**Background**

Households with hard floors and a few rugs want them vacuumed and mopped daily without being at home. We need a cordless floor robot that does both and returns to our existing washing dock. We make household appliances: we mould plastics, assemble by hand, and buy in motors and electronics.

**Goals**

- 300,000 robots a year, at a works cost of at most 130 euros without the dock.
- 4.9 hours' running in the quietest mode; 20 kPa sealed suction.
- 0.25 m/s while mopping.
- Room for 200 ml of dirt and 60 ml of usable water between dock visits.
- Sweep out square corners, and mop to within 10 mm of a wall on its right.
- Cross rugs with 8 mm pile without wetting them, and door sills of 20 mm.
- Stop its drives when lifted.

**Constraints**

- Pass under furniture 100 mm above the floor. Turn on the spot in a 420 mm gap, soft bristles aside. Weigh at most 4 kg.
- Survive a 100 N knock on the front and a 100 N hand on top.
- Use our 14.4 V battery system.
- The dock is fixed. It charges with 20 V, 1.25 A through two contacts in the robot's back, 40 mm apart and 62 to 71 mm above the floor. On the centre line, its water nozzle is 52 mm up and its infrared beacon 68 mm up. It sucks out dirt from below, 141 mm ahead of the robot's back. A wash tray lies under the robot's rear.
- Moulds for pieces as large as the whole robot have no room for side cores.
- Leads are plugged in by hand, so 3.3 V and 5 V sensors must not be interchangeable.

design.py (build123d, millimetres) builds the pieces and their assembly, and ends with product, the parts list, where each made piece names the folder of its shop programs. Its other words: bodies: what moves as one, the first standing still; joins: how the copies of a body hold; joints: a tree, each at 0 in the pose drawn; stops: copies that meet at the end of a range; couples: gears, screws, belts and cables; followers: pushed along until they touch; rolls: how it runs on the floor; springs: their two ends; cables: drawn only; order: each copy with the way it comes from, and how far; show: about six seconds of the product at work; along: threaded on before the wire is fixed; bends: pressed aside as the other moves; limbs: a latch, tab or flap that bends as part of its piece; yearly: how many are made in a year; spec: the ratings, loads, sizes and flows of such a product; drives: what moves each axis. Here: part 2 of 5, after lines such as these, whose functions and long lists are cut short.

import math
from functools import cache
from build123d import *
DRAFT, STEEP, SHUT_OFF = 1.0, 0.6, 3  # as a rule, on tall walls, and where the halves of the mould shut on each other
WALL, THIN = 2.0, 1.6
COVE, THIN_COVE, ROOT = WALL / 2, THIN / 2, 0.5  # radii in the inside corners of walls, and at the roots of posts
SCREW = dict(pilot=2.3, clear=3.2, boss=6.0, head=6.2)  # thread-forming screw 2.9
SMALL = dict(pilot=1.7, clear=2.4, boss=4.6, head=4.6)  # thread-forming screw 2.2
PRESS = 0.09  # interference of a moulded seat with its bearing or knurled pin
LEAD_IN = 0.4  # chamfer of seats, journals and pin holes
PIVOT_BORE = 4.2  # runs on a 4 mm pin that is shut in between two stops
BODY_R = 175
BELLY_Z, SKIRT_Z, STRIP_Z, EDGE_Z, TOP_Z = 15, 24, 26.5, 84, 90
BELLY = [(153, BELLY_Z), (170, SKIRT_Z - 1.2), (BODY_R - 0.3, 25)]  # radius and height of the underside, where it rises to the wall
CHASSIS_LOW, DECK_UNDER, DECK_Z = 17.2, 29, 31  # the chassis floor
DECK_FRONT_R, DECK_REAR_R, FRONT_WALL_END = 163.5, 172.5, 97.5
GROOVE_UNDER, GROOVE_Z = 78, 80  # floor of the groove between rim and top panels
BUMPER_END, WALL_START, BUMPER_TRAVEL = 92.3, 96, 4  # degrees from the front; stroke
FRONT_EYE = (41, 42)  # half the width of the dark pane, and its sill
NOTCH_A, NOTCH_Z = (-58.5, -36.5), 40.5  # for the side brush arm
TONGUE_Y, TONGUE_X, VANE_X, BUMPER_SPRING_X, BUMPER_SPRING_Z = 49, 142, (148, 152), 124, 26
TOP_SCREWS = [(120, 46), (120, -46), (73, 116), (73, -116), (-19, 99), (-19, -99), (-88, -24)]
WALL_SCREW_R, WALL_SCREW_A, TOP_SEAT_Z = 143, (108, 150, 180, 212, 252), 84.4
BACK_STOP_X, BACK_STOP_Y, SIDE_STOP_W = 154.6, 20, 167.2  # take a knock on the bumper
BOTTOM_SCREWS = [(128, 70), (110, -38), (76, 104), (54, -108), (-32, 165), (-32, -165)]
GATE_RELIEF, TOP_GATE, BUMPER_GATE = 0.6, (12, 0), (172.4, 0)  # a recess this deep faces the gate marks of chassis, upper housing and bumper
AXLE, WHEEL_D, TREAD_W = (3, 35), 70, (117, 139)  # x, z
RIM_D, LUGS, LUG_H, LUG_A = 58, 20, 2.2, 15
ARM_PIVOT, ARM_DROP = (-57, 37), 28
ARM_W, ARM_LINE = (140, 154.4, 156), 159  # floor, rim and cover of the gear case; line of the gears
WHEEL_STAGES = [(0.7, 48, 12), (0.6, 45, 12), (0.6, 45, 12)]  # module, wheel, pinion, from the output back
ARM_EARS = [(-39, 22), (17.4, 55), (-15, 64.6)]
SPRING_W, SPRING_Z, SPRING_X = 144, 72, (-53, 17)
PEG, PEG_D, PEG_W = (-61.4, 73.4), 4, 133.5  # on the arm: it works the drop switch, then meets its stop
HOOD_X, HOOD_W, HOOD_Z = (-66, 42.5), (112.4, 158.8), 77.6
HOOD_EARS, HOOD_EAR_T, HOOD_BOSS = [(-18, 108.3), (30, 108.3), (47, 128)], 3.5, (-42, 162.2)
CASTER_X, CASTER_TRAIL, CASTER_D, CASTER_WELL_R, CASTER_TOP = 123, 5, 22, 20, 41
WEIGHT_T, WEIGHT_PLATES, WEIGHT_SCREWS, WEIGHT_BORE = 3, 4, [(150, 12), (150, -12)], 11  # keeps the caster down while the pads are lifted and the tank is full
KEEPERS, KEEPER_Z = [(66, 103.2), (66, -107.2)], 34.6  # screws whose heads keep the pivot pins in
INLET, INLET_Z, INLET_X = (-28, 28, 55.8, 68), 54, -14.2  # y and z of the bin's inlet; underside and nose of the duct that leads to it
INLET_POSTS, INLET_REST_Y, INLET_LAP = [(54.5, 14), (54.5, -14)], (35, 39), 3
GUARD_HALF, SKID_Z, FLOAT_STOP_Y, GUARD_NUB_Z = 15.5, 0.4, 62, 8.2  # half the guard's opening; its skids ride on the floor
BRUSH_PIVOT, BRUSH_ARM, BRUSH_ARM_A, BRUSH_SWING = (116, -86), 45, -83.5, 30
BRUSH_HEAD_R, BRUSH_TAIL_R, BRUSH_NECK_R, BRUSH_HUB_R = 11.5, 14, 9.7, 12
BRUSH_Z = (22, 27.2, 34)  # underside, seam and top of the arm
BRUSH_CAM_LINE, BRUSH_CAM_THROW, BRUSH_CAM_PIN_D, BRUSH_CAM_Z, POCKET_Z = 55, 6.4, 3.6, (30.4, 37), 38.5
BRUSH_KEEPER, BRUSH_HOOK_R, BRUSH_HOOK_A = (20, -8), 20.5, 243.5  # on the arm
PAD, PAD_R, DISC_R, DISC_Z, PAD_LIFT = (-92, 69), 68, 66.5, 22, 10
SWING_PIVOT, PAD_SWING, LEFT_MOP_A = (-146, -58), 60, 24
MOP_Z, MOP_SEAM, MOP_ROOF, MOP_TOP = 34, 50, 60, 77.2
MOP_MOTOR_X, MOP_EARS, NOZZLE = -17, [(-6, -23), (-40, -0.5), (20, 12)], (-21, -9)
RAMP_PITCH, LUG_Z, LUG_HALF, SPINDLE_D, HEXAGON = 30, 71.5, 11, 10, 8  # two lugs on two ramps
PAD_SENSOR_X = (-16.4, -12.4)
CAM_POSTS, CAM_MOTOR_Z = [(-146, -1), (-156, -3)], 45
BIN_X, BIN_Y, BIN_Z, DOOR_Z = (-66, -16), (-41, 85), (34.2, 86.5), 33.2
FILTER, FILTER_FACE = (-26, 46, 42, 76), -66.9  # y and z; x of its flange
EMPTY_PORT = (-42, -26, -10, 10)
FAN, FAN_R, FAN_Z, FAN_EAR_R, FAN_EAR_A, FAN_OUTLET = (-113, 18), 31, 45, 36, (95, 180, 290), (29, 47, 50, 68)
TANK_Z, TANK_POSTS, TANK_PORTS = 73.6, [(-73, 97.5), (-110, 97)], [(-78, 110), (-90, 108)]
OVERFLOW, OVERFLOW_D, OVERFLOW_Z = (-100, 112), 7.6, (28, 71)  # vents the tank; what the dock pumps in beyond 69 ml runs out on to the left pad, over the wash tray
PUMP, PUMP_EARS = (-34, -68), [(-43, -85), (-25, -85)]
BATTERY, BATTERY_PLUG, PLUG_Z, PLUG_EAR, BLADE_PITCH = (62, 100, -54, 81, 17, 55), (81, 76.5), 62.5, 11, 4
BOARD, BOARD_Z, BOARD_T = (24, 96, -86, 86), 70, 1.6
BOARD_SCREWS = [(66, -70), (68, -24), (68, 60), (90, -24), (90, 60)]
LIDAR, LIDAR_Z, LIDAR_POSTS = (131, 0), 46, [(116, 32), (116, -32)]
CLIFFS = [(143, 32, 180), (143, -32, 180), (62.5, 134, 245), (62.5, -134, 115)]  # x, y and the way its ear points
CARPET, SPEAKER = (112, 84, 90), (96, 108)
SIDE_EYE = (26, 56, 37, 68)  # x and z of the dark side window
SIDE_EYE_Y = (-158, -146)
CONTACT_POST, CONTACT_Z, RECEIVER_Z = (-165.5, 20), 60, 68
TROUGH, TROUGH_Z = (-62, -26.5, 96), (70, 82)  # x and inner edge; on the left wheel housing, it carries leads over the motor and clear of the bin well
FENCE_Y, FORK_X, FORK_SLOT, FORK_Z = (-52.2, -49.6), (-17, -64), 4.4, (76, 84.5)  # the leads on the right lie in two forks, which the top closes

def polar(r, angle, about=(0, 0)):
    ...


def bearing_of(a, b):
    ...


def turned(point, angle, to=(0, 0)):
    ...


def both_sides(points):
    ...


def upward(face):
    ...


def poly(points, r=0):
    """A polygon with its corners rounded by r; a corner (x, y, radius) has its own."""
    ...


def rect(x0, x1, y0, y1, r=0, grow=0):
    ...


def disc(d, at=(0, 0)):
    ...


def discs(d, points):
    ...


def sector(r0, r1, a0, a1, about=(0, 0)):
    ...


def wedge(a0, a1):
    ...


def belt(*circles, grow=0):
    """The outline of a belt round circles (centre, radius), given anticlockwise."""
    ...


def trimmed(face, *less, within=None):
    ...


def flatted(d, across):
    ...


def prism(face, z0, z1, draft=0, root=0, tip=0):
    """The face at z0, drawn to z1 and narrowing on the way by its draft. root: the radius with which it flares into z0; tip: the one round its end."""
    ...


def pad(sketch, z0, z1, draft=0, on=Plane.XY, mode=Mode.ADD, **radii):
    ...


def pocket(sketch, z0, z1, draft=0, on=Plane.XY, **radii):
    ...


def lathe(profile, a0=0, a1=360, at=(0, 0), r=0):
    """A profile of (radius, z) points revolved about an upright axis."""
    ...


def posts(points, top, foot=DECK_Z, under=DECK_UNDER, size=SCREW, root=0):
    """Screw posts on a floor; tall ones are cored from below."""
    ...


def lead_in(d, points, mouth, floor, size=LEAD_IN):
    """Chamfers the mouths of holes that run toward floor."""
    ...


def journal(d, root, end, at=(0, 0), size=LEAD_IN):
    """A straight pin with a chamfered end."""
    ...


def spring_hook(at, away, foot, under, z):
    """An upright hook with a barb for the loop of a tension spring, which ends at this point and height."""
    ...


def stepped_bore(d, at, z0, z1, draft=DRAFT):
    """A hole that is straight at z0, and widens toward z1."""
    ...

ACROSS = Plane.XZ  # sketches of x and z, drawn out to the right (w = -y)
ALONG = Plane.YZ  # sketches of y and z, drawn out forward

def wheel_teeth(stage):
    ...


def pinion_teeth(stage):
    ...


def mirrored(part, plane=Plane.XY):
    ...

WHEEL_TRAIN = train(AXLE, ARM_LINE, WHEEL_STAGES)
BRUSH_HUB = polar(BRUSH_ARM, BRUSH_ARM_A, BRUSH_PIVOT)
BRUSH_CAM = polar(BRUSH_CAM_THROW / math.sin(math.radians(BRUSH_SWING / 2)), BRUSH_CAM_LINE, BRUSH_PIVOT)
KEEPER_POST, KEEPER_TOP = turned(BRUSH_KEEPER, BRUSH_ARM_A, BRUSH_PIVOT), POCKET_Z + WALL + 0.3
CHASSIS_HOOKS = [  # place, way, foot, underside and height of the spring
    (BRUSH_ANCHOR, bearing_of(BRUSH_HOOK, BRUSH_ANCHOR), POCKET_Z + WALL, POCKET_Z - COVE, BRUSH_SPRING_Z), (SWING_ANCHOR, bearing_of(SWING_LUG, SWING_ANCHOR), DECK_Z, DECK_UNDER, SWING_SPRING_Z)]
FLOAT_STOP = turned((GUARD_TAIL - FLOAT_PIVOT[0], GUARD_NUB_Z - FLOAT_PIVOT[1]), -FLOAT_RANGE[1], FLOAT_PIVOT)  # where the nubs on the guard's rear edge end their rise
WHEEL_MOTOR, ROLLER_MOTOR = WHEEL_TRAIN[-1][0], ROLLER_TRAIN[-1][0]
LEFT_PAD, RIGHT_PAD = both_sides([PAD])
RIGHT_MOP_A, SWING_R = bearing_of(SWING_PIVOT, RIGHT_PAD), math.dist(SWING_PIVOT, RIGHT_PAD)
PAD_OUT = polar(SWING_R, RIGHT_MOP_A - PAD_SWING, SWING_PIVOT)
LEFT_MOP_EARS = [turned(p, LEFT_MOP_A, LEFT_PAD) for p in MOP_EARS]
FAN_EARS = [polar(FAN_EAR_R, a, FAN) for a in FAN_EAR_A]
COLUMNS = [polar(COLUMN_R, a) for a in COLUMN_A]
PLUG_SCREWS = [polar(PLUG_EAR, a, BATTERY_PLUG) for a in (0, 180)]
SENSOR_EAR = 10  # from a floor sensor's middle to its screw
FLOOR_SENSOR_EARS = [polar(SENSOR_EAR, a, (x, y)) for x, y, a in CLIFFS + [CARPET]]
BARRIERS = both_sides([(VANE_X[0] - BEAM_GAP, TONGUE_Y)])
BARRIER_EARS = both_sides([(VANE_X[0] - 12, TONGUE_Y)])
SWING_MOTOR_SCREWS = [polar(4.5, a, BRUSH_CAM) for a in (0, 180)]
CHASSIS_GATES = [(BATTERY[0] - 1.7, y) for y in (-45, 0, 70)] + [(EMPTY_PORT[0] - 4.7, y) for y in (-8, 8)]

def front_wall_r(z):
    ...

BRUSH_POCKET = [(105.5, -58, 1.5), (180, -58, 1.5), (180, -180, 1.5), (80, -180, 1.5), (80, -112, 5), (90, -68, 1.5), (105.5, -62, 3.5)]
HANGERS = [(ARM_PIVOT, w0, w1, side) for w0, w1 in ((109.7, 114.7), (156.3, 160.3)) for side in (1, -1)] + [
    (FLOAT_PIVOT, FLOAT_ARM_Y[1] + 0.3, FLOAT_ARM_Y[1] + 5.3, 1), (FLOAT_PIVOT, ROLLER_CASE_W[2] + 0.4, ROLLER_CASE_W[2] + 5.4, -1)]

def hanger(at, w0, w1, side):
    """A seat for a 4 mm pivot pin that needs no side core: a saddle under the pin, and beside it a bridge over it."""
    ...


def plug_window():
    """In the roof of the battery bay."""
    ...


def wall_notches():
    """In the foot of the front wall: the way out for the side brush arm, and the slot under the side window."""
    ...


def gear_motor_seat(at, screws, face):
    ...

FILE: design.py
@cache
def make_chassis():
    with BuildPart() as chassis:
        pad([disc(2 * DECK_FRONT_R), sector(150, DECK_REAR_R, FRONT_WALL_END, 360 - FRONT_WALL_END), rect(-14, -3, -SIDE_STOP_W, SIDE_STOP_W)], DECK_UNDER, DECK_Z)
        inside = DECK_FRONT_R - 2.5
        foot = [(inside, DECK_Z, COVE), (inside - WALL, DECK_Z), (inside - WALL, DECK_UNDER), (DECK_FRONT_R, DECK_UNDER), (DECK_FRONT_R, DECK_Z)]
        wall = lathe([*foot, (front_wall_r(GROOVE_UNDER), GROOVE_UNDER), (inside + 0.5, GROOVE_UNDER)], -FRONT_WALL_END, FRONT_WALL_END)
        add(wall & prism(wedge(-FRONT_WALL_END, FRONT_WALL_END), DECK_Z, GROOVE_UNDER, STEEP))
        pad(sector(inside + 0.5, DECK_FRONT_R, -FRONT_WALL_END, FRONT_WALL_END), STRIP_Z + 0.3, DECK_UNDER)
        half, sill = FRONT_EYE
        pocket(poly([(-half - 0.05, sill), (half + 0.05, sill), (half + 0.45, 80), (-half - 0.45, 80)]), 150, 170, on=ALONG)  # the lidar looks out here
        pocket(poly([(SIDE_EYE[0] - 0.2, 35), (SIDE_EYE[1] + 5, 35), (SIDE_EYE[1] + 6, 80), (SIDE_EYE[0] - 0.8, 80)]), 145, 170, on=ACROSS)
        # seat of the side sensor
        pad(rect(SIDE_EYE[0], SIDE_EYE[1], SIDE_EYE_Y[1], SIDE_EYE_Y[1] + 2.4), DECK_Z, SIDE_EYE[3], STEEP)
        pocket(rect(-3.5, 3.5, -1, 4).translate((sum(SIDE_EYE[:2]) / 2, SIDE_EYE_Y[1], 0)), SIDE_EYE[3], SIDE_EYE[3] - 12, DRAFT)  # for its lead
        pad([rect(x, x + THIN, SIDE_EYE_Y[1] + 1, SIDE_EYE_Y[1] - 8) for x in (SIDE_EYE[0] + 4, SIDE_EYE[1] - 6)], DECK_Z, SIDE_EYE[2], DRAFT)
        # pocket of the side brush arm
        outline, roof = poly(BRUSH_POCKET), POCKET_Z + WALL
        hood = prism(upward(Face(outline.outer_wire().offset_2d(WALL))), DECK_Z, roof, DRAFT, root=COVE, tip=COVE + WALL)
        add(hood & prism(disc(2 * inside + 2), DECK_Z, roof))
        on_roof = inside + 0.5 * (roof - DECK_Z) / (GROOVE_UNDER - DECK_Z)
        add(lathe([(on_roof, roof, COVE), (inside - WALL, roof), (inside - WALL, POCKET_Z), (inside + 1, POCKET_Z), (inside + 0.5, GROOVE_UNDER)], -59, -22.5))
        pocket(trimmed(outline, within=disc(2 * inside - 0.4)), DECK_UNDER, POCKET_Z, DRAFT, tip=COVE)
        add(wall_notches(), mode=Mode.SUBTRACT)
        pad(disc(32, BRUSH_PIVOT), POCKET_Z + WALL, POCKET_Z + 5, 1, root=ROOT)
        pocket(disc(28.35, BRUSH_PIVOT), POCKET_Z, POCKET_Z + 5, 1)
        pad(sector(152, inside + 1, NOTCH_A[0] - 0.2, NOTCH_A[0] + 1), POCKET_Z, STRIP_Z + 0.3, DRAFT)  # cheek of the notch
        gear_motor_seat(BRUSH_CAM, SWING_MOTOR_SCREWS, POCKET_Z + WALL)
        hook_a, (keeper_r, keeper_a) = BRUSH_ARM_A + BRUSH_HOOK_A, (math.dist(BRUSH_PIVOT, KEEPER_POST), bearing_of(BRUSH_PIVOT, KEEPER_POST))
        pocket(sector(BRUSH_HOOK_R - 2.3, BRUSH_HOOK_R + 2.7, hook_a - BRUSH_SWING - 14, hook_a + 11, BRUSH_PIVOT), POCKET_Z, POCKET_Z + WALL)  # for the arm's hook
        slot = SCREW["boss"] + 0.3  # for its keeper; the ends are the arm's stops
        pocket([sector(keeper_r - slot / 2, keeper_r + slot / 2, keeper_a - BRUSH_SWING, keeper_a, BRUSH_PIVOT)], POCKET_Z, POCKET_Z + WALL)
        pocket(discs(slot, [polar(keeper_r, keeper_a - a, BRUSH_PIVOT) for a in (0, BRUSH_SWING)]), POCKET_Z, POCKET_Z + WALL)
        # battery bay and caster well, which share a wall
        bay, roof, caster = BATTERY[:4], BATTERY[5] + 0.3, (CASTER_X, 0)
        pad(rect(*bay, 3.5, grow=2.7), DECK_Z, roof + WALL, STEEP, root=COVE, tip=COVE + WALL)
        pad(rect(*bay, 3.5, grow=2.7), DECK_UNDER, CHASSIS_LOW, STEEP, root=COVE)
        pad(disc(2 * CASTER_WELL_R + 3.8, caster), DECK_UNDER, BELLY_Z + 4, DRAFT, root=COVE)
        pocket(rect(*bay, 1.5, grow=0.8), BATTERY[4], roof, STEEP, tip=COVE)
        pocket(disc(2 * CASTER_WELL_R, caster), BELLY_Z + 4, DECK_UNDER, DRAFT, tip=COVE)
        pocket(plug_window(), roof + WALL, roof - COVE)
        posts(PLUG_SCREWS, PLUG_Z, roof + WALL, roof + THIN, SMALL, ROOT)  # blind, so that no screw faces the cells
        pocket(rect(bay[0] - 4, bay[1] + 4, 25, 47), CHASSIS_LOW, DECK_UNDER - WALL, DRAFT)  # for finger and thumb
        # socket of the caster
        pad(disc(9.5, caster), DECK_UNDER - 0.5, DECK_Z)
        pad(disc(9.5, caster), DECK_Z, CASTER_TOP, DRAFT, root=ROOT)
        pocket(disc(5.55, caster), DECK_UNDER - 0.5, CASTER_TOP, DRAFT)
        lead_in(5.5, [caster], DECK_UNDER - 0.5, CASTER_TOP)
        # wheel and roller openings, with their pivots
        for side in (1, -1):
            well = [(-36, 115), (40.5, 115), (40.5, 141), (24, 141), (24, 157.1), (-30, 157.1), (-30, 156.3), (-60, 156.3), (-60, 139), (-36, 139)]
            pocket(poly([(x, side * w) for x, w in well]), DECK_UNDER, DECK_Z)
        pocket(poly([(-11, -100), (34, -100), (36, -98.2), (68, -98.2), (68, -85), (50, -85), (50, 104), (-11, 104)]), DECK_UNDER, DECK_Z)
        for place in HANGERS:
            hanger(*place)
        pad([rect(ARM_PIVOT[0] - 4, ARM_PIVOT[0] + 4, side * 108.1, side * 109.8) for side in (1, -1)], DECK_Z, ARM_PIVOT[1] + 3, DRAFT)  # inner stops of the arm pins
        pocket(discs(SCREW["clear"], both_sides([HOOD_BOSS])) + discs(SMALL["clear"], COLUMNS), DECK_UNDER, DECK_Z)
        pad([rect(FLOAT_STOP[0] - 1, FLOAT_STOP[0] + 2.4, s * FLOAT_STOP_Y - 1.3, s * FLOAT_STOP_Y + 1.3) for s in (1, -1)], DECK_UNDER, FLOAT_STOP[1], STEEP)  # upper stops of the roller
        pad([rect(INLET_X - 0.2, INLET_X + 3, s * INLET_REST_Y[0], s * INLET_REST_Y[1]) for s in (1, -1)], DECK_Z, INLET_Z, STEEP)  # the inlet duct rests on these
        # fence along the bin well, with two forks for the leads
        outer, inner = FENCE_Y
        (front, rear), back = FORK_X, outer - FORK_SLOT - 2.2
        between_forks = [(rear + 1.3, back), (rear + 1.3, outer, COVE), (front - 1.3, outer, COVE), (front - 1.3, back)]
        pad(poly([(rear - 1.3, inner), (rear - 1.3, back), *between_forks, (front + 1.3, back), (front + 1.3, inner)]), DECK_Z, FORK_Z[0], 0.5, root=COVE)
        pad([rect(x - 1.3, x + 1.3, back, inner) for x in FORK_X], DECK_Z, FORK_Z[1], 0.5)
        pocket([rect(x - 3, x + 3, outer - FORK_SLOT + 0.1, outer + 0.1) for x in FORK_X], FORK_Z[1], FORK_Z[0] + 0.2, DRAFT)
        # emptying port under the bin
        pad(rect(*EMPTY_PORT, 3, grow=3.8 + WALL), DECK_UNDER, CHASSIS_LOW, DRAFT, root=COVE)
        pocket(rect(*EMPTY_PORT, 1.5, grow=3.8), CHASSIS_LOW, DECK_Z, DRAFT)
        # ribs that locate the fan duct for welding
        pad([rect(DUCT_X[0] + THIN + 0.15, DUCT_X[1] - THIN - 0.15, y, y + way, 0.5) for y, way in ((FILTER[0] - 1.4, 1.2), (FILTER[1] + 1.4, -1.2))] + [sector(16, 17.25, 130, 230, FAN)], DECK_Z, DECK_Z + 1.5)
        # pad shafts, drip holes and the pivot of the swing arm
        pocket([disc(16, LEFT_PAD), disc(8, turned(NOZZLE, LEFT_MOP_A, LEFT_PAD)), disc(OVERFLOW_D + 0.4, OVERFLOW)], DECK_UNDER, DECK_Z)
        pocket([sector(31, SWING_R + 8, RIGHT_MOP_A - PAD_SWING - 28, RIGHT_MOP_A - 8, SWING_PIVOT), sector(SWING_R - 8, SWING_R + 8, RIGHT_MOP_A - 9, RIGHT_MOP_A + 9, SWING_PIVOT)], DECK_UNDER, DECK_Z)
        pad(disc(11, SWING_PIVOT), DECK_Z, DECK_Z + 0.3)
        for hook in CHASSIS_HOOKS:
            spring_hook(*hook)
        # back stops of the bumper, channels of its springs, slots of its vanes
        pad([rect(BACK_STOP_X - 9, BACK_STOP_X + 0.05, y - 1, y + 1) for y in (BACK_STOP_Y, -BACK_STOP_Y)], DECK_UNDER, SKIRT_Z, 0.5)
        for _, y in BARRIERS:
            pad(rect(BUMPER_SPRING_X - THIN, TONGUE_X + 1, y - 4.8, y + 4.8), DECK_UNDER, BUMPER_SPRING_Z - 2.4, DRAFT)
            pocket(rect(BUMPER_SPRING_X, TONGUE_X + 2, y - 3.3, y + 3.3), BUMPER_SPRING_Z - 2.4, DECK_UNDER, DRAFT)
            pocket(rect(VANE_X[0] - BUMPER_TRAVEL - 0.3, VANE_X[1], y - 2.2, y + 2.2), DECK_UNDER, DECK_Z + COVE)
        # floor sensors and speaker
        pocket([rect(-4.2, 4.2, -9.2, 9.2).moved(Pos(x, y) * Rot(0, 0, a)) for x, y, a in CLIFFS] + [disc(12.4, CARPET[:2])], DECK_UNDER, DECK_Z)
        hanging = FLOOR_SENSOR_EARS + both_sides(HOOD_EARS) + WEIGHT_SCREWS
        pad(discs(SCREW["boss"], hanging), DECK_UNDER, 23, DRAFT, root=ROOT)
        pad(discs(SCREW["boss"], KEEPERS), DECK_UNDER, 23, DRAFT)
        pad(discs(SCREW["boss"], KEEPERS), DECK_Z, KEEPER_Z, DRAFT)
        pocket(discs(SCREW["pilot"], hanging), DECK_Z, 23, DRAFT)
        pocket(discs(SCREW["pilot"], KEEPERS), KEEPER_Z, 23, DRAFT)
        pad(disc(31.2, SPEAKER), DECK_Z, DECK_Z + 3, root=ROOT)
        pocket(disc(28.1, SPEAKER), DECK_Z + 1, DECK_Z + 3)
        pad(disc(25, SPEAKER), DECK_UNDER, BELLY_Z + 5, DRAFT, root=COVE)
        pocket(disc(24, SPEAKER), DECK_Z, DECK_Z + 1)
        pocket(disc(21.5, SPEAKER), BELLY_Z + 5, DECK_Z, DRAFT)
        # screw posts
        on_bay = [at for at in BOARD_SCREWS if bay[0] < at[0] and bay[2] < at[1]]
        posts(on_bay, BOARD_Z, roof + WALL, roof, root=ROOT)
        for points, top in (
            ([at for at in BOARD_SCREWS if at not in on_bay], BOARD_Z), (TOP_SCREWS, TOP_SEAT_Z - THIN), (BOTTOM_SCREWS + BARRIER_EARS + PUMP_EARS, 38),
            (LIDAR_POSTS, LIDAR_Z), (FAN_EARS, FAN_Z), (LEFT_MOP_EARS, MOP_SEAM - WALL), (TANK_POSTS, TANK_Z), (INLET_POSTS, INLET_Z),
            (CAM_POSTS, CAM_MOTOR_Z - WALL), (both_sides([CONTACT_POST]), CONTACT_Z),
        ):
            posts(points, top, root=ROOT)
        posts([SWING_PIVOT], SWING_HUB_Z + 0.2)
    return chassis.part


def pad_room(grow):
    """What the pads sweep."""
    r = PAD_R + 2 + grow
    return [disc(2 * r, LEFT_PAD), belt((RIGHT_PAD, r), (PAD_OUT, r + 1)), rect(-200, -54 + grow, -200, 200)]


def under_belly():
    return lathe([*BELLY, (300, BELLY[2][1]), (300, BELLY_Z)])


@cache
def make_bottom_cover():
    floor = BELLY_Z + WALL
    with BuildPart() as cover:
        add(lathe([(0, BELLY_Z), *BELLY[:2], (170, SKIRT_Z - 0.5), (166.8, SKIRT_Z - 0.5), (152.6, floor), (0, floor)]))
        for a0, a1 in ((WALL_START, 112), (-112, -WALL_START)):  # the skirt rises to the rear wall
            add(lathe([*BELLY[1:], (BODY_R - 0.3, STRIP_Z - 0.6), (171.8, STRIP_Z - 0.6), (166.5, 23.2)], a0, a1))
        pad([sector(PAD_R + 1, PAD_R + 2 + WALL, a0, a1, at) for at, a0, a1 in ((LEFT_PAD, -25, 38), (RIGHT_PAD, -15, 25))], floor, DECK_UNDER - 0.2, DRAFT)
        pad(discs(10, BOTTOM_SCREWS), BELLY_Z + 0.5, DECK_UNDER, DRAFT)
        add(under_belly(), mode=Mode.SUBTRACT)
        pocket(discs(SCREW["head"] + 0.3, BOTTOM_SCREWS), BELLY_Z, DECK_UNDER - WALL, DRAFT)
        pocket(discs(SCREW["clear"], BOTTOM_SCREWS), BELLY_Z, DECK_UNDER)
        pocket(pad_room(0.25), DECK_UNDER, BELLY_Z, DRAFT)
        pocket([rect(-60, 40.5, side * 115, side * 157.4, 4) for side in (1, -1)], 10, DECK_UNDER)
        pocket(rect(-18, 50, -99.5, 106, 3), 10, DECK_UNDER)
        pocket([disc(2 * CASTER_WELL_R, (CASTER_X, 0)), rect(*EMPTY_PORT, 2, grow=2)], 10, floor + 1)
        pocket([rect(-3.5, 3.5, -8.5, 8.5, 2).moved(Pos(x, y) * Rot(0, 0, a)) for x, y, a in CLIFFS] + [disc(11, CARPET[:2])], 10, floor + 1)
        pocket([rect(-8, 5, y - 1.4, y + 1.4, 1).translate((*SPEAKER, 0)) for y in (-7.5, -3.2, 1.1, 5.4)], 10, floor + 1)
        hub_in = polar(BRUSH_ARM, BRUSH_ARM_A - BRUSH_SWING, BRUSH_PIVOT)
        pocket([belt((hub_in, BRUSH_HUB_R + 2), (BRUSH_HUB, BRUSH_HUB_R + 7)), sector(158, 180, NOTCH_A[0] + 2, NOTCH_A[1] + 3)], 10, DECK_UNDER)
        pocket(discs(3.2, CHASSIS_GATES), floor, floor - GATE_RELIEF)
        pad(disc(9.4, BRUSH_PIVOT), floor, BRUSH_Z[0] - 0.1, DRAFT)
        pocket(disc(5.35, BRUSH_PIVOT), BRUSH_Z[0], floor, DRAFT)
        lead_in(5.3, [BRUSH_PIVOT], BRUSH_Z[0] - 0.1, floor)
        pad([rect(BUMPER_SPRING_X + 1, TONGUE_X - 1, y - 0.8, y + 0.8) for _, y in BARRIERS], floor, BUMPER_SPRING_Z - 2.7, DRAFT)
    return cover.part


# ---------------------------------------------------------------- units from the catalogue
GEAR_MOTOR_MICRO_W = 12  # width
GEAR_MOTOR_MICRO_H = 10  # thickness over the flats
GEAR_MOTOR_MICRO_GEARS = 9  # gearbox length
GEAR_MOTOR_MICRO_CAN = 15  # motor length behind the gearbox
GEAR_MOTOR_MICRO_BACK = 32  # length behind the front, terminals or encoder included
GEAR_MOTOR_MICRO_SHAFT = 3  # shaft diameter
GEAR_MOTOR_MICRO_FLAT = 2.5  # shaft over its flat
GEAR_MOTOR_MICRO_SHAFT_L = 10  # shaft length from the front
GEAR_MOTOR_MICRO_BOSS = 4  # boss round the shaft, diameter
GEAR_MOTOR_MICRO_BOSS_H = 0.8  # boss height
GEAR_MOTOR_MICRO_APART = 9  # the two M1.6 threads, centre to centre
GEAR_MOTOR_MICRO_ENCODER = 12  # width of the encoder's board, 0 without


def make_gear_motor_micro_motor():
    end = -GEAR_MOTOR_MICRO_GEARS - GEAR_MOTOR_MICRO_CAN
    top = Align.CENTER, Align.CENTER, Align.MAX
    with BuildPart() as motor:
        Box(GEAR_MOTOR_MICRO_W, GEAR_MOTOR_MICRO_H, 1.5, align=top)  # front plate
        with Locations((0, 0, -GEAR_MOTOR_MICRO_GEARS + 1)):
            Box(GEAR_MOTOR_MICRO_W, GEAR_MOTOR_MICRO_H, 1, align=top)
        with Locations((GEAR_MOTOR_MICRO_W / 2 - 1.1, 1.1 - GEAR_MOTOR_MICRO_H / 2, -0.5), (1.1 - GEAR_MOTOR_MICRO_W / 2, GEAR_MOTOR_MICRO_H / 2 - 1.1, -0.5)):
            Cylinder(1, GEAR_MOTOR_MICRO_GEARS - 1, align=top)  # posts between the plates
        with Locations((-1.8, -1.8, 0.8 - GEAR_MOTOR_MICRO_GEARS)):
            Cylinder(2.9, 3.2, align=(Align.CENTER, Align.CENTER, Align.MIN))  # a middle gear
        Cylinder(GEAR_MOTOR_MICRO_BOSS / 2, GEAR_MOTOR_MICRO_BOSS_H, align=(Align.CENTER, Align.CENTER, Align.MIN))
        Cylinder(GEAR_MOTOR_MICRO_SHAFT / 2 + 0.03, 4, mode=Mode.SUBTRACT)
        with Locations((-GEAR_MOTOR_MICRO_APART / 2, 0, 0), (GEAR_MOTOR_MICRO_APART / 2, 0, 0)):
            Cylinder(0.8, 4, mode=Mode.SUBTRACT)
        with BuildSketch(Plane.XY.offset(-GEAR_MOTOR_MICRO_GEARS)):
            Circle(GEAR_MOTOR_MICRO_W / 2)
            Rectangle(GEAR_MOTOR_MICRO_W + 1, GEAR_MOTOR_MICRO_H, mode=Mode.INTERSECT)
        extrude(amount=-GEAR_MOTOR_MICRO_CAN)
        with Locations((0, 0, end)):
            Cylinder(2.5, 1, align=top)  # rear bearing
        with Locations((-4, 0, end), (4, 0, end)):
            Box(0.4, 1.8, 3, align=top)  # terminals
        if GEAR_MOTOR_MICRO_ENCODER:
            with Locations((0, 0, end - 2)):
                Box(GEAR_MOTOR_MICRO_ENCODER, GEAR_MOTOR_MICRO_H, 1, align=top)
                Cylinder(0.5, 4, align=top)
            with Locations((0, 0, -GEAR_MOTOR_MICRO_BACK)):
                Cylinder(3.8, 3, align=(Align.CENTER, Align.CENTER, Align.MIN))  # magnet on the motor's rear shaft
    return motor.part


def make_gear_motor_micro_shaft():
    with BuildPart() as shaft:
        with Locations((0, 0, -4.5)):
            Cylinder(GEAR_MOTOR_MICRO_SHAFT / 2, GEAR_MOTOR_MICRO_SHAFT_L + 4.5, align=(Align.CENTER, Align.CENTER, Align.MIN))
        with Locations((0, GEAR_MOTOR_MICRO_FLAT - GEAR_MOTOR_MICRO_SHAFT / 2, GEAR_MOTOR_MICRO_BOSS_H + 0.2)):
            Box(GEAR_MOTOR_MICRO_SHAFT, GEAR_MOTOR_MICRO_SHAFT, GEAR_MOTOR_MICRO_SHAFT_L, align=(Align.CENTER, Align.MIN, Align.MIN), mode=Mode.SUBTRACT)
        with BuildSketch(Plane.XY.offset(-4.5)):
            Circle(3.3)
            with PolarLocations(3.5, 22):
                Rectangle(0.9, 0.5)  # teeth of the last gear
        extrude(amount=2.8)
    return shaft.part


SWITCH_HX = -5.4  # lever's hinge along x
SWITCH_HY = 5.3  # lever's hinge above the mounting holes
SWITCH_REACH = 10.8  # lever's length from its hinge
SWITCH_LIFT = 12.5  # lever's slope at rest
SWITCH_WIDE = 3.2  # lever width
SWITCH_L = 12.8  # case length
SWITCH_H = 6.5  # case height
SWITCH_T = 5.8  # case thickness
SWITCH_BELOW = 1.5  # mounting holes above the case's foot
SWITCH_PITCH = 6.5  # between the mounting holes
SWITCH_HOLE = 2  # mounting hole
SWITCH_PX = -1.5  # plunger from the middle, along x
SWITCH_PD = 1.6  # plunger diameter
SWITCH_TX = [-5.08, 0, 5.08]  # terminals along x
SWITCH_TERM_W = 1.2  # terminal width
SWITCH_TERM_L = 3.5  # terminal length
SWITCH_TERM_T = 0.5  # terminal thickness


def make_switch_case():
    top = SWITCH_H - SWITCH_BELOW
    with BuildPart() as case:
        with Locations((0, top - SWITCH_H / 2, SWITCH_T / 2)):
            Box(SWITCH_L, SWITCH_H, SWITCH_T)
        chamfer(case.edges().filter_by(Axis.Z), 0.4)
        with Locations((-SWITCH_PITCH / 2, 0, SWITCH_T / 2), (SWITCH_PITCH / 2, 0, SWITCH_T / 2)):
            Cylinder(SWITCH_HOLE / 2, SWITCH_T, mode=Mode.SUBTRACT)
        with Locations((SWITCH_PX, top - 1.4, SWITCH_T / 2)):
            Box(SWITCH_PD + 0.9, 2.8, SWITCH_PD + 0.1, mode=Mode.SUBTRACT)  # the plunger's guide
        with Locations((SWITCH_HX, SWITCH_HY, SWITCH_T / 2)):
            Cylinder(0.65, SWITCH_WIDE + 0.2, mode=Mode.SUBTRACT)  # groove for the lever's hinge
        with BuildSketch(Plane.XY.offset(SWITCH_T - 1.2)):
            with Locations((0, top - SWITCH_H / 2)):
                Rectangle(SWITCH_L, SWITCH_H)
                Rectangle(SWITCH_L - 0.4, SWITCH_H - 0.4, mode=Mode.SUBTRACT)
        extrude(amount=0.15, mode=Mode.SUBTRACT)  # joint of case and cover
    return case.part


def make_switch_lever():
    under = (SWITCH_PX - SWITCH_HX) * math.tan(math.radians(SWITCH_LIFT)) + SWITCH_HY  # the lever's height over the plunger
    foot = SWITCH_H - SWITCH_BELOW - 1
    with BuildPart() as lever:
        with Locations(Location((SWITCH_HX, SWITCH_HY, SWITCH_T / 2), (0, 0, SWITCH_LIFT))):
            Cylinder(0.6, SWITCH_WIDE)  # rolled end, the hinge
            with Locations((SWITCH_REACH / 2, 0, 0)):
                Box(SWITCH_REACH, 0.3, SWITCH_WIDE)
        with Locations(Location((SWITCH_PX, (under - 0.1 + foot) / 2, SWITCH_T / 2), (90, 0, 0))):
            Cylinder(SWITCH_PD / 2, under - 0.1 - foot)  # the plunger, which follows the lever
    return lever.part


def make_switch_terminals():
    with BuildPart() as tabs:
        with Locations(*[(x, -SWITCH_BELOW - SWITCH_TERM_L / 2, SWITCH_T / 2) for x in SWITCH_TX]):
            Box(SWITCH_TERM_T, SWITCH_TERM_L, SWITCH_TERM_W)
    return tabs.part


TACT_SWITCH_W = 6  # body, both ways
TACT_SWITCH_H = 5  # height of the button's top over the board
TACT_SWITCH_HB = 3.5  # height of the body over the board
TACT_SWITCH_BUTTON = 3.5  # button diameter
TACT_SWITCH_RIM = 5  # height of the button's round part; below H if a square head for a cap stands on it
TACT_SWITCH_SQ = 0.0  # side of the square head, 0 if none
TACT_SWITCH_PX = 8  # terminals apart along x, middle of hole or pad
TACT_SWITCH_PY = 4.5  # terminals apart along y
TACT_SWITCH_LEG = 0.7  # terminal width
TACT_SWITCH_PIN = 0  # terminal length below the board's top, 0 for surface mount
TACT_SWITCH_SPAN = 9  # width over the terminals


def make_tact_switch_body():
    side, pin = TACT_SWITCH_W / 2, TACT_SWITCH_PX / 2
    leg = [(side - 0.3, 1), (side - 0.3, 1.3), (side + 0.7, 1.3), (side + 0.7, 0.3), (TACT_SWITCH_SPAN / 2, 0.3), (TACT_SWITCH_SPAN / 2, 0), (side + 0.4, 0), (side + 0.4, 1)]
    if TACT_SWITCH_PIN:  # kinked, so that it holds in the board until it is soldered
        leg = [(side - 0.3, 1), (side - 0.3, 1.3), (pin + 0.15, 1.3), (pin + 0.15, 0), (TACT_SWITCH_SPAN / 2, -1), (pin + 0.15, -2), (pin + 0.1, -TACT_SWITCH_PIN),
               (pin - 0.1, -TACT_SWITCH_PIN), (pin - 0.15, -2), (TACT_SWITCH_SPAN / 2 - 0.3, -1), (pin - 0.15, 0), (pin - 0.15, 1)]
    with BuildPart() as body:
        with Locations((0, 0, (TACT_SWITCH_HB - 0.4) / 2)):
            Box(TACT_SWITCH_W, TACT_SWITCH_W, TACT_SWITCH_HB - 0.4)
        with Locations((0, 0, TACT_SWITCH_HB - 0.2)):
            Box(TACT_SWITCH_W - 0.3, TACT_SWITCH_W - 0.3, 0.4)  # the steel cover
        with Locations(*[(s * 0.38 * TACT_SWITCH_W, t * 0.38 * TACT_SWITCH_W, TACT_SWITCH_HB + 0.1) for s in (-1, 1) for t in (-1, 1)]):
            Cylinder(0.07 * TACT_SWITCH_W, 0.2)  # the pegs that rivet it on
        with Locations((0, 0, TACT_SWITCH_HB)):
            Cylinder(TACT_SWITCH_BUTTON / 2 + 0.1, 2.6, mode=Mode.SUBTRACT)
        for y in (-TACT_SWITCH_PY / 2, TACT_SWITCH_PY / 2):
            with BuildSketch(Plane.XZ.offset(y)):
                with BuildLine():
                    Polyline(*leg, close=True)
                make_face()
                mirror(about=Plane.YZ)
            extrude(amount=TACT_SWITCH_LEG / 2, both=True)
    return body.part


def make_tact_switch_button():
    with BuildPart() as button:
        with Locations((0, 0, TACT_SWITCH_HB - 0.8)):
            Cylinder(TACT_SWITCH_BUTTON / 2, TACT_SWITCH_RIM - TACT_SWITCH_HB + 0.8, align=(Align.CENTER, Align.CENTER, Align.MIN))
        chamfer(button.faces().sort_by(Axis.Z)[-1].edges(), 0.15)
        if TACT_SWITCH_SQ:
            with Locations((0, 0, (TACT_SWITCH_RIM + TACT_SWITCH_H) / 2)):
                Box(TACT_SWITCH_SQ, TACT_SWITCH_SQ, TACT_SWITCH_H - TACT_SWITCH_RIM)  # a cap presses onto it
    return button.part


SPEAKER_D = 28  # outside diameter
SPEAKER_H = 5  # depth over all
SPEAKER_RIM = 2  # width of the gasket on the rim
SPEAKER_RIM_H = 0.6  # gasket thickness
SPEAKER_TRAY = 2.6  # basket depth, rim to floor
SPEAKER_FLOOR = 22  # diameter of the basket's floor
SPEAKER_CUP = 13.5  # magnet cup diameter
SPEAKER_VENT = 2.2  # vents in the floor


def make_speaker_basket():
    a, b, g = SPEAKER_D / 2 - SPEAKER_RIM - 0.8, SPEAKER_FLOOR / 2, -SPEAKER_RIM_H
    with BuildPart() as basket:
        with BuildSketch(Plane.XZ):  # 0.5 mm sheet, pressed to a tray with a flat rim
            with BuildLine():
                Polyline((0, -SPEAKER_TRAY), (b, -SPEAKER_TRAY), (a, g), (SPEAKER_D / 2, g), (SPEAKER_D / 2, g - 0.5), (a + 0.5, g - 0.5), (b + 0.4, -SPEAKER_TRAY - 0.5), (0, -SPEAKER_TRAY - 0.5), close=True)
            make_face()
        revolve(axis=Axis.Z)
        with PolarLocations((SPEAKER_CUP + SPEAKER_FLOOR) / 4, 6):
            Cylinder(SPEAKER_VENT / 2, 100, mode=Mode.SUBTRACT)
        with Locations((0, 0, -SPEAKER_H)):
            Cylinder(SPEAKER_CUP / 2, SPEAKER_H - SPEAKER_TRAY, align=(Align.CENTER, Align.CENTER, Align.MIN))  # the magnet in its cup
        fillet(basket.edges().group_by(Axis.Z)[0], 0.5)
    return basket.part


def make_speaker_cone():
    a, g, c = SPEAKER_D / 2 - SPEAKER_RIM, -SPEAKER_RIM_H, SPEAKER_CUP * 0.36
    roll, low = 0.07 * SPEAKER_D, -SPEAKER_TRAY + 0.6
    with BuildPart() as cone:
        with BuildSketch(Plane.XZ):  # rim, roll, cone and dome: one curve drawn twice, 0.25 mm apart
            with BuildLine():
                for up in (0, 0.25):
                    Line((a - 0.02, g + up), (a - 0.8, g + up))
                    ThreePointArc((a - 0.8, g + up), (a - 0.8 - roll / 2, g + up + 0.1 * roll), (a - 0.8 - roll, g + up))
                    Line((a - 0.8 - roll, g + up), (c, low + up))
                    ThreePointArc((c, low + up), (c / 2, low + up + 0.19 * c), (0, low + up + 0.25 * c))
                Line((a - 0.02, g), (a - 0.02, g + 0.25))
                Line((0, low + 0.25 * c), (0, low + 0.25 * c + 0.25))
            make_face()
        revolve(axis=Axis.Z)
    return cone.part


def make_speaker_gasket():
    with BuildPart() as gasket:
        Cylinder(SPEAKER_D / 2, SPEAKER_RIM_H, align=(Align.CENTER, Align.CENTER, Align.MAX))
        Cylinder(SPEAKER_D / 2 - SPEAKER_RIM, SPEAKER_RIM_H, align=(Align.CENTER, Align.CENTER, Align.MAX), mode=Mode.SUBTRACT)
    return gasket.part


def make_speaker_terminals():
    wide = (SPEAKER_FLOOR - SPEAKER_CUP) / 2 - 0.6
    with BuildPart() as terminals:
        with Locations((0, -(SPEAKER_FLOOR + SPEAKER_CUP) / 4, -SPEAKER_TRAY - 0.5)):
            Box(SPEAKER_CUP * 0.38, wide, 0.6, align=(Align.CENTER, Align.CENTER, Align.MAX))
        with Locations((-SPEAKER_CUP * 0.1, -(SPEAKER_FLOOR + SPEAKER_CUP) / 4, -SPEAKER_TRAY - 1.1), (SPEAKER_CUP * 0.1, -(SPEAKER_FLOOR + SPEAKER_CUP) / 4, -SPEAKER_TRAY - 1.1)):
            Cylinder(min(wide, SPEAKER_CUP * 0.2) * 0.4, 0.2, align=(Align.CENTER, Align.CENTER, Align.MAX))  # solder
    return terminals.part


# ---------------------------------------------------------------- bought units, shaft or axis along z
MOTOR_385 = dict(d=27.7, body=37.8, boss=10, boss_h=2, tabs=5, shaft=2.3, over_flat=1.9, long=12, screws=8, thread=2.5)
MOTOR_370 = dict(d=24.4, body=31, boss=6.5, boss_h=1.2, tabs=3.5, shaft=2, over_flat=1.6, long=10.5, screws=8.5, thread=2)
MOTOR_280 = dict(d=24.2, flats=18.3, body=30.8, boss=8, boss_h=1.6, tabs=3.5, shaft=2, long=29, knurl=(12, 22))
N20_SHAFT = dict(shaft=GEAR_MOTOR_MICRO_SHAFT, over_flat=GEAR_MOTOR_MICRO_FLAT)


def can(size, encoder=False):
    d, body = size["d"], size["body"]
    with BuildPart() as motor:
        pad(flatted(d, size["flats"]) if "flats" in size else disc(d), 0, -body)
        chamfer(motor.edges().group_by(Axis.Z)[-1], 0.6)
        pad(disc(size["boss"]), -body - 1.7, size["boss_h"])
        pad([rect(x - 0.2, x + 0.2, -1.3, 1.3) for x in (-8, 8)], -body, -body - size["tabs"])  # terminals
        if encoder:
            pad(disc(d - 4), -body - 2, -body - 3.2)
            pad(disc(13), -body - 3.2, -body - 5.5)
        pocket(disc(size["shaft"] + 0.04), -3, size["boss_h"])
        if "screws" in size:
            pocket(discs(size["thread"], both_sides([(0, size["screws"])])), 0, -3.5)
    return motor.part


def pin(d, z0, z1, edge=0.15):
    with BuildPart() as part:
        pad(disc(d), z0, z1)
        chamfer(part.edges().filter_by(GeomType.CIRCLE), edge)
    return part.part

def motor_shaft(size, seat=0):
    """seat: from the motor's face to the pinion, which stops on the end of the flat."""
    d = size["shaft"]
    with BuildPart() as shaft:
        add(pin(d, -2.9, size["long"]))
        if "knurl" in size:
            pad(disc(d + 0.03), *size["knurl"])
        if seat:
            pocket(rect(size["over_flat"] - d / 2, d, -d, d), seat + 0.3, size["long"])
    return shaft.part


def tube(outside, bore, z0, z1):
    with BuildPart() as part:
        pad(disc(outside), z0, z1)
        pocket(disc(bore), z0, z1)
    return part.part


def screw(d, length, pointed=True):
    head, high = (1.9 * d, 0.83 * d) if pointed else (2 * d, 0.82 * d)
    tip = [(0.1 * d, -length), (d / 2, 0.8 * d - length)] if pointed else [(0.38 * d, -length), (d / 2, 0.12 * d - length)]
    with BuildPart() as part:
        add(lathe([(0, -length), *tip, (d / 2, 0), (head / 2, 0), (head / 2, 0.55 * high), (0.32 * head, high), (0, high)]))
        pocket([rect(-0.45 * d, 0.45 * d, -0.1 * d, 0.1 * d), rect(-0.1 * d, 0.1 * d, -0.45 * d, 0.45 * d)], high, 0.4 * high)
    return part.part


def bearing_rings(bore, outside, wide):
    split = bore + 0.32 * (outside - bore)
    return tube(split, bore, 0, wide), tube(outside, split + 0.1, 0, wide)


def blocks(*parts):
    """A bought unit's outside, from (sketch, z0, z1); with a fourth word it is a hollow."""
    with BuildPart() as unit:
        for sketch, z0, z1, *hollow in parts:
            pad(sketch, z0, z1, mode=Mode.SUBTRACT if hollow else Mode.ADD)
    return unit.part


def d_bore(size, tight=0.02):
    """It is pushed on to a shaft with a flat; the flat carries the torque."""
    d = size["shaft"]
    return trimmed(disc(d - 2 * tight), rect(size["over_flat"] - d / 2 - tight, d, -d, d))


def d_lead_in(size, mouth, floor):
    """A chamfer that reaches the flat as well."""
    pocket(disc(size["shaft"] + 0.6), mouth, mouth + math.copysign(0.4 + size["shaft"] - size["over_flat"], floor - mouth), 45)


def make_clip():
    with BuildPart() as ring:
        Torus(GRIP_RING["d"] / 2 - GRIP_RING["wire"] / 2, GRIP_RING["wire"] / 2, major_angle=320)
    return ring.part


def make_battery():
    x0, x1, y0, y1, z0, z1 = BATTERY
    with BuildPart() as pack:
        pad(rect(x0, x1, z0, z1, 8), -y1, -y0, on=ACROSS)
        pocket([blade.translate((*BATTERY_PLUG, 0)) for blade in blades(0.5)], z1, z1 - 7)  # its spring contacts lie in these slots
    return pack.part


def blades(spare=0):
    return [rect(k * BLADE_PITCH - 0.4, k * BLADE_PITCH + 0.4, -2.5 - spare, 2.5 + spare) for k in (-1, 0, 1)]


def make_battery_plug():
    ears, foot = [polar(PLUG_EAR, a) for a in (0, 180)], BATTERY[5] + 0.3
    return blocks((blades(), foot - 6.3, foot), (rect(-6.8, 6.8, -4.3, 4.3), foot, PLUG_Z + THIN), (belt((ears[0], 2.8), (ears[1], 2.81)), PLUG_Z, PLUG_Z + THIN),
                  (discs(SMALL["clear"], ears), PLUG_Z, PLUG_Z + THIN, "holes"))


def make_lidar_base():
    ears = [(x - LIDAR[0], y) for x, y in LIDAR_POSTS]
    return blocks((disc(56), 0, 13), ([belt((at, 4), ((0, 0), 12)) for at in ears], 0, 2), (discs(SCREW["clear"], ears), 0, 2, "holes"), (disc(20.2), 6, 13, "bore"))


def make_lidar_head():
    with BuildPart() as head:
        pad(disc(20), 6.1, 13.5)
        pad(disc(50), 13.5, 29)
        chamfer(head.edges().group_by(Axis.Z)[-1], 2)
        pocket(discs(9, [(-8, 21), (8, 21)]), 20, 26, on=ALONG)  # laser and camera
    return head.part


def make_cliff_sensor():
    return blocks((rect(-4, 4, -9, 9), -13, 0), ([rect(-5, 5, -9.5, 9.5, 2), belt(((0, 0), 4), ((SENSOR_EAR, 0), 3.2))], 0, THIN), (disc(SCREW["clear"], (SENSOR_EAR, 0)), 0, THIN, "hole"), (discs(4.5, [(0, -4), (0, 4)]), -13, -12, "lenses"))


def make_carpet_sensor():
    return blocks((disc(12), -13, 0), (belt(((0, 0), 7.5), ((SENSOR_EAR, 0), 3.5)), 0, THIN), (disc(SCREW["clear"], (SENSOR_EAR, 0)), 0, THIN, "hole"))


def make_light_barrier():
    ear = (BARRIER_EARS[0][0] - BARRIERS[0][0], 0)
    return blocks((rect(-6.8, 1, -5, 5), 0, 10), (rect(ear[0] - 3.5, -6, -3.5, 3.5), 7, 8.6), (disc(SCREW["clear"], ear), 7, 8.6, "hole"), (rect(-3.8, 1, -1.5, 1.5), 0, 8, "slot"),
                  (rect(-0.25, 0.25, -2, 2), 3, 5, "beam"))


def make_pad_sensor():
    return blocks((rect(*PAD_SENSOR_X, -4, 4), MOP_ROOF + THIN, MOP_TOP - THIN), (rect(PAD_SENSOR_X[1] - 0.5, 0, -1.5, 1.5), LUG_Z + 0.3, LUG_Z + 2.7, "lenses"))


def make_side_sensor():
    x0, x1, z0, z1 = SIDE_EYE
    with BuildPart() as sensor:
        pad(rect(x0, x1, z0, z1, 1, grow=-4), -SIDE_EYE_Y[1] - 0.2, -SIDE_EYE_Y[0] - 3, on=ACROSS)
        pocket(discs(6, [((x0 + x1) / 2, z0 + 10), ((x0 + x1) / 2, z1 - 10)]), -SIDE_EYE_Y[0] - 4, -SIDE_EYE_Y[0], on=ACROSS)
    return sensor.part


def make_fan():
    ears = [polar(FAN_EAR_R, a) for a in FAN_EAR_A]
    y0, y1, z0, z1 = FAN_OUTLET
    outlet = (-36, 0, y0 - FAN[1], y1 - FAN[1])
    return blocks((disc(2 * FAN_R), 0, 23), (disc(42), 23, 32), (rect(*outlet), z0 - FAN_Z, z1 - FAN_Z), ([belt((at, 3.8), ((0, 0), 14)) for at in ears], 0, 2),
                  (discs(SCREW["clear"], ears), 0, 2, "holes"), (disc(2 * FAN_R - 4), 2, 21, "volute"), (disc(26), 0, 2, "inlet"),
                  (rect(-37, 0, outlet[2] + 1.5, outlet[3] - 2), z0 - FAN_Z + 1.5, z1 - FAN_Z - 2, "outlet"), (disc(4.05), 21, 29, "bore"))


def make_impeller():
    vanes = [poly([polar(9, a), polar(24, a + 35), polar(24, a + 38), polar(9, a + 9)]) for a in range(0, 360, 40)]
    return blocks((disc(4), 12, 28.9), (disc(48), 11, 12.5), (vanes, 3, 11))


def make_pump():
    ears = [(x - PUMP[0], y - PUMP[1]) for x, y in PUMP_EARS]
    with BuildPart() as pump:
        pad(disc(25), 0, 30)
        pad(rect(-13, 13, -13, 13, 4), 30, 44)
        pad([belt((at, 3.8), ((0, 0), 8)) for at in ears], 7, 9)
        pocket(discs(SCREW["clear"], ears), 7, 9)
        pad(discs(3, [(y, 40) for y in (-7, 0, 7)]), -13, -18, on=ALONG)  # inlet and two outlets
    return pump.part


def make_elbow():
    with BuildPart() as elbow:
        pad(disc(4), -3, 0)
        pad(disc(5.5), 0, 8)
        pad(disc(3, (0, 5)), 2, 8, on=ACROSS)
        pocket(disc(2), -3, 6)
        pocket(disc(2, (0, 5)), 0, 8, on=ACROSS)
    return elbow.part


def make_refill_valve():
    return blocks((disc(12), -1, 0), (disc(9.95), 0, 8), (disc(3), 8, 13), (disc(2), -1, 13, "bore"), (disc(6), -1, 4, "mouth"))


def make_dock_receiver():
    return blocks((disc(12), -1, 0), (disc(9.95), 0, 8))


def make_filter():
    y0, y1, z0, z1 = FILTER
    with BuildPart() as cartridge:
        pad(rect(*FILTER, 2), FILTER_FACE, FILTER_FACE + 11, on=ALONG)
        pad(rect(*FILTER, 3, grow=GASKET_EDGES[1] + 0.8), BIN_X[0], FILTER_FACE, 45, on=ALONG)  # flange; the gasket rides up its edge
        for y, way in ((y0, -1), (y1, 1)):  # beads that snap in behind the bin's wall
            pad(poly([(BIN_X[0] + x, y + way * u) for x, u in ((1.9, -0.5), (1.9, 0), (2.4, 0.5), (2.8, 0.5), (4.4, 0), (4.4, -0.5))]), z0 + 11, z1 - 11)
        for x0, x1, offset in ((0, 9, 0), (11, 2, 2.5)):  # pleats
            pocket([rect(y + offset, y + offset + 1.5, z0 + 2, z1 - 2) for y in range(y0 + 3, y1 - 5, 5)], FILTER_FACE + x0, FILTER_FACE + x1, on=ALONG)
    return cartridge.part


# ---------------------------------------------------------------- gears
def spur(wheel, pinion, wide, high, bore):
    """A wheel with the next stage's pinion on top of it."""
    with BuildPart() as gear:
        pad(wheel_teeth(wheel), 0, wide)
        pad(pinion_teeth(pinion), wide, high)
        rim, hub = wheel[0] * (wheel[1] / 2 - 4), pinion[0] * (pinion[2] / 2 + 2)
        if wide > 2.5 and rim > hub + 2:
            pocket(trimmed(disc(2 * rim), disc(2 * hub)), wide, 1.8)
        if hub > 8:
            pocket(trimmed(disc(pinion[0] * (pinion[2] - 5)), disc(bore + 3.2)), high, 1.8)
        pocket(disc(bore), 0, high)
        lead_in(bore, [(0, 0)], 0, high, 0.3)
    return gear.part


def pinion(stage, high, motor):
    """The motor's shaft enters at z = 0."""
    with BuildPart() as gear:
        pad(pinion_teeth(stage), 0, high)
        pocket(d_bore(motor), 0, high)
        d_lead_in(motor, 0, high)
    return gear.part


WHEEL_LEVELS = (ARM_W[0] + 2.2, ARM_W[0] + 5.6, ARM_W[0] + 9)  # undersides of the three wheels
GEAR_PIN_W, GEAR_PIN_L, PIN_PLAY = (142.2, 140.9), 13.8, 0.1  # the pins are needle rollers, up to 0.27 short, shut in between case and cover with this play at each end


@cache
def make_motor_pinion():
    return pinion(WHEEL_STAGES[2], 3.2, MOTOR_385)


@cache
def make_first_gear():
    return spur(WHEEL_STAGES[2], WHEEL_STAGES[1], 3, 6.5, 2.1)


@cache
def make_second_gear():
    return spur(WHEEL_STAGES[1], WHEEL_STAGES[0], 3, 8.4, 2.1)


WHEEL_BEARING_W, WHEEL_SOCKET_W = 127, 122


@cache
def make_axle_gear():
    low = WHEEL_LEVELS[2]
    with BuildPart() as gear:
        pad(wheel_teeth(WHEEL_STAGES[0]), low, low + 4.8)
        pocket(trimmed(disc(28), disc(10.4)), low + 4.8, low + 2.2)
        pad(disc(10.4), low, WHEEL_BEARING_W + 5, DRAFT)
        pad(disc(8 + PRESS), WHEEL_BEARING_W + LEAD_IN, WHEEL_BEARING_W + 5)  # seat of a 688 bearing
        pad(disc(8 + PRESS), WHEEL_BEARING_W + LEAD_IN, WHEEL_BEARING_W, 30)
        pad(flatted(8, 6), WHEEL_BEARING_W + LEAD_IN, WHEEL_SOCKET_W + 0.2, 1)
        journal(8, low + 4.8, ARM_W[2], size=0.3)
        pocket(disc(5.2), ARM_W[2], WHEEL_BEARING_W + 6, DRAFT)
        pocket(disc(SCREW["pilot"]), WHEEL_SOCKET_W, WHEEL_BEARING_W + 6)
    return gear.part


# ---------------------------------------------------------------- wheel modules: sketched in x and z, drawn out along w
def motor_screws(at, line):
    return [polar(MOTOR_385["screws"], line + a, at) for a in (90, -90)]


def cover_bosses(ears, middle, floor, rim, pilot=SMALL["pilot"]):
    """Bosses outside a gear case, tied to its wall, for the screws of its cover."""
    pad([belt((at, 1), (polar(4.6, bearing_of(at, middle(at)), at), 1.01)) for at in ears], floor, rim - 2, DRAFT)
    pad(discs(SMALL["boss"] + 0.4, ears), floor, rim - 2, DRAFT)
    pocket(discs(pilot, ears), rim - 2, rim - 8, DRAFT)
    pocket(discs(SMALL["clear"], ears), floor, rim - 8, DRAFT)


def cover_ears(ears, middle, rim, top):
    pad([belt((at, 3.4), (polar(4.4, bearing_of(at, middle(at)), at), 3.41)) for at in ears], rim, top)
    pad(discs(6.8, ears), rim - 2, rim)
    pocket(discs(SMALL["head"], ears), top, rim - 0.5)
    pocket(discs(SMALL["clear"], ears), rim - 2, top)


def arm_outline(grow=0):
    return belt((AXLE, 20), (WHEEL_TRAIN[2][0], 16.5), (WHEEL_MOTOR, 12.6), (ARM_PIVOT, 4.4), grow=grow)


def arm_middle(at):
    return min(at[0], AXLE[0]), AXLE[1] + 8


@cache
def make_right_wheel_case():
    floor, rim, top = ARM_W
    shafts = [at for at, _ in WHEEL_TRAIN[1:3]]
    with BuildPart() as case:
        pad(arm_outline(0.25), floor, rim, DRAFT)
        cover_bosses(ARM_EARS, arm_middle, floor, rim, pilot=1.95)
        pad(belt(((-54.5, 60), 6.5), (PEG, PEG_D / 2 + 0.1)), floor, floor + 3, DRAFT)
        pad(disc(PEG_D + 0.1, PEG), floor, PEG_W, DRAFT)
        lug = [(-6.5, -10), (0, -10), (0, 2.9), (-4, 2.9), (-4, 1.5), (-3, 1.1), (-3, -1)]  # its barb keeps the spring's hook on
        pad(poly([(SPRING_X[0] + x, SPRING_Z + z) for x, z in lug]), SPRING_W - 2, SPRING_W + 2, DRAFT)
        pocket(arm_outline(-THIN), rim, floor + THIN, DRAFT, tip=THIN_COVE)
        pad(disc(8.4, ARM_PIVOT), floor + THIN, rim, DRAFT)
        pad(disc(8.4, ARM_PIVOT), floor, 115, DRAFT)
        stepped_bore(PIVOT_BORE, ARM_PIVOT, 115, rim, 0.5)
        pad(disc(20, AXLE), floor, WHEEL_BEARING_W, DRAFT, root=THIN_COVE)
        stepped_bore(16 - PRESS, AXLE, WHEEL_BEARING_W + 5, WHEEL_BEARING_W, 5)  # 688 bearing
        pocket(disc(14.6, AXLE), floor + THIN, WHEEL_BEARING_W + 5, DRAFT)
        for at, level, w in zip(shafts, WHEEL_LEVELS[1::-1], GEAR_PIN_W):
            pad(disc(5.2, at), floor + THIN, level - 0.1, 2)
            pocket(disc(2.02, at), w - PIN_PLAY, level)
            lead_in(2.02, [at], level - 0.1, floor, 0.3)
        pocket([disc(MOTOR_385["boss"] + 0.1, WHEEL_MOTOR), *discs(2.8, motor_screws(WHEEL_MOTOR, ARM_LINE))], floor, floor + THIN)
        pocket(discs(5.2, motor_screws(WHEEL_MOTOR, ARM_LINE)), floor + THIN, floor + THIN + THIN_COVE)  # spot faces for their heads
    return case.part


@cache
def make_right_wheel_cover():
    floor, rim, top = ARM_W
    shafts = [at for at, _ in WHEEL_TRAIN[1:3]]
    with BuildPart() as cover:
        pad(arm_outline(), rim, top)
        cover_ears(ARM_EARS, arm_middle, rim, top)
        pad(disc(4.6, shafts[1]), rim, WHEEL_LEVELS[0] + 6.7, DRAFT)
        pad(disc(5.6, WHEEL_MOTOR), rim, WHEEL_LEVELS[0] + 3.6, DRAFT)  # keeps the pinion on its shaft
        pocket(disc(3, WHEEL_MOTOR), WHEEL_LEVELS[0] + 3.6, rim, DRAFT)
        pad(disc(4.6, shafts[0]), top, top + 0.8)
        pocket([disc(8.2, AXLE), disc(PIVOT_BORE, ARM_PIVOT)], floor, top)
        for at, w, mouth in zip(shafts, GEAR_PIN_W, (rim, WHEEL_LEVELS[0] + 6.7)):
            pocket(disc(2.02, at), floor, w + GEAR_PIN_L + PIN_PLAY)
            lead_in(2.02, [at], mouth, top, 0.3)
    return cover.part


@cache
def make_left_wheel_case():
    return mirrored(make_right_wheel_case())


@cache
def make_left_wheel_cover():
    return mirrored(make_right_wheel_cover())


@cache
def make_wheel_hub():
    w0, w1 = TREAD_W
    middle, r, web = WHEEL_SOCKET_W - 1, RIM_D / 2, WHEEL_SOCKET_W
    with BuildPart() as hub:
        add(lathe([(0, web - WALL), (r - 2.1, web - WALL, COVE), (r - 2, w0), (r - 0.1, w0), (r, middle), (r - 0.25, w1), (r - 1.9, w1), (r - 2.1, web, COVE), (0, web)]))
        pad([rect(12, r - 2, -0.7, 0.7).rotate(Axis.Z, a) for a in range(0, 360, 60)], web, web + 4, DRAFT)
        pad(disc(12), web, WHEEL_BEARING_W - 0.6, DRAFT, root=COVE)
        pad(disc(10.4), web, WHEEL_BEARING_W)
        pocket(flatted(8.1, 6.1), WHEEL_BEARING_W, web, 1)  # the flats carry the torque; the screw only holds the wheel on
        pocket(disc(SCREW["clear"]), w0, web)
    return hub.part


@cache
def make_tyre():
    w0, w1 = TREAD_W
    middle, r, seat = (w0 + w1) / 2, WHEEL_D / 2, RIM_D / 2
    with BuildPart() as tyre:
        inner = [(seat - 0.25, w1), (seat, WHEEL_SOCKET_W - 1), (seat - 0.1, w0)]
        add(lathe([(r - LUG_H - 0.3, w0), (r - LUG_H, middle), (r - LUG_H - 0.3, w1), *inner]))
        for end, shift in ((w0, 0), (w1, 180 / LUGS)):  # two staggered rows of lugs
            way = 1 if end > middle else -1
            lug = [(r - LUG_H - 1, middle), (r, middle), (r - 0.15, end - 1.2 * way), (r - 1.2, end), (r - LUG_H - 1, end)]
            add([lathe(lug, a - LUG_A / 2, a + LUG_A / 2) for a in (shift + 360 * k / LUGS for k in range(LUGS))])
    return tyre.part


PEG_STOP_X = turned((PEG[0] - ARM_PIVOT[0], PEG[1] - ARM_PIVOT[1]), -ARM_DROP, ARM_PIVOT)[0] + PEG_D / 2
DROP_SWITCH, DROP_SWITCH_Z = (PEG_STOP_X + 6, 130.2), HOOD_Z - THIN - 1  # the dropped peg holds the lever 0.4 past its click; the play of the screws sets it
DROP_SCREWS = [polar(SWITCH_PITCH / 2, a, DROP_SWITCH) for a in (90, -90)]


def hood_windows():
    """In a wheel housing: where the motor swings, where the hanger of the arm's pin stands, over the barb of the spring's anchor, and for the radius at the foot of the chassis' wall."""
    x = SPRING_X[1]
    return [prism(rect(HOOD_X[0] + THIN, -24, TROUGH[2] - 3, HOOD_W[0] + 6), DECK_Z, TROUGH_Z[0], SHUT_OFF),
            prism(rect(ARM_PIVOT[0] - 5.3, ARM_PIVOT[0] + 5.2, 155, 160.85), DECK_Z, ARM_PIVOT[1] + 5, SHUT_OFF),
            prism(rect(x + 2.5, x + 4.65, SPRING_W - 2.45, SPRING_W + 2.45), HOOD_Z, SPRING_Z - 1.2, SHUT_OFF),
            prism(rect(159.8, 163, -6, 6).rotate(Axis.Z, 81.5), DECK_Z, DECK_Z + 1.2, 45)]
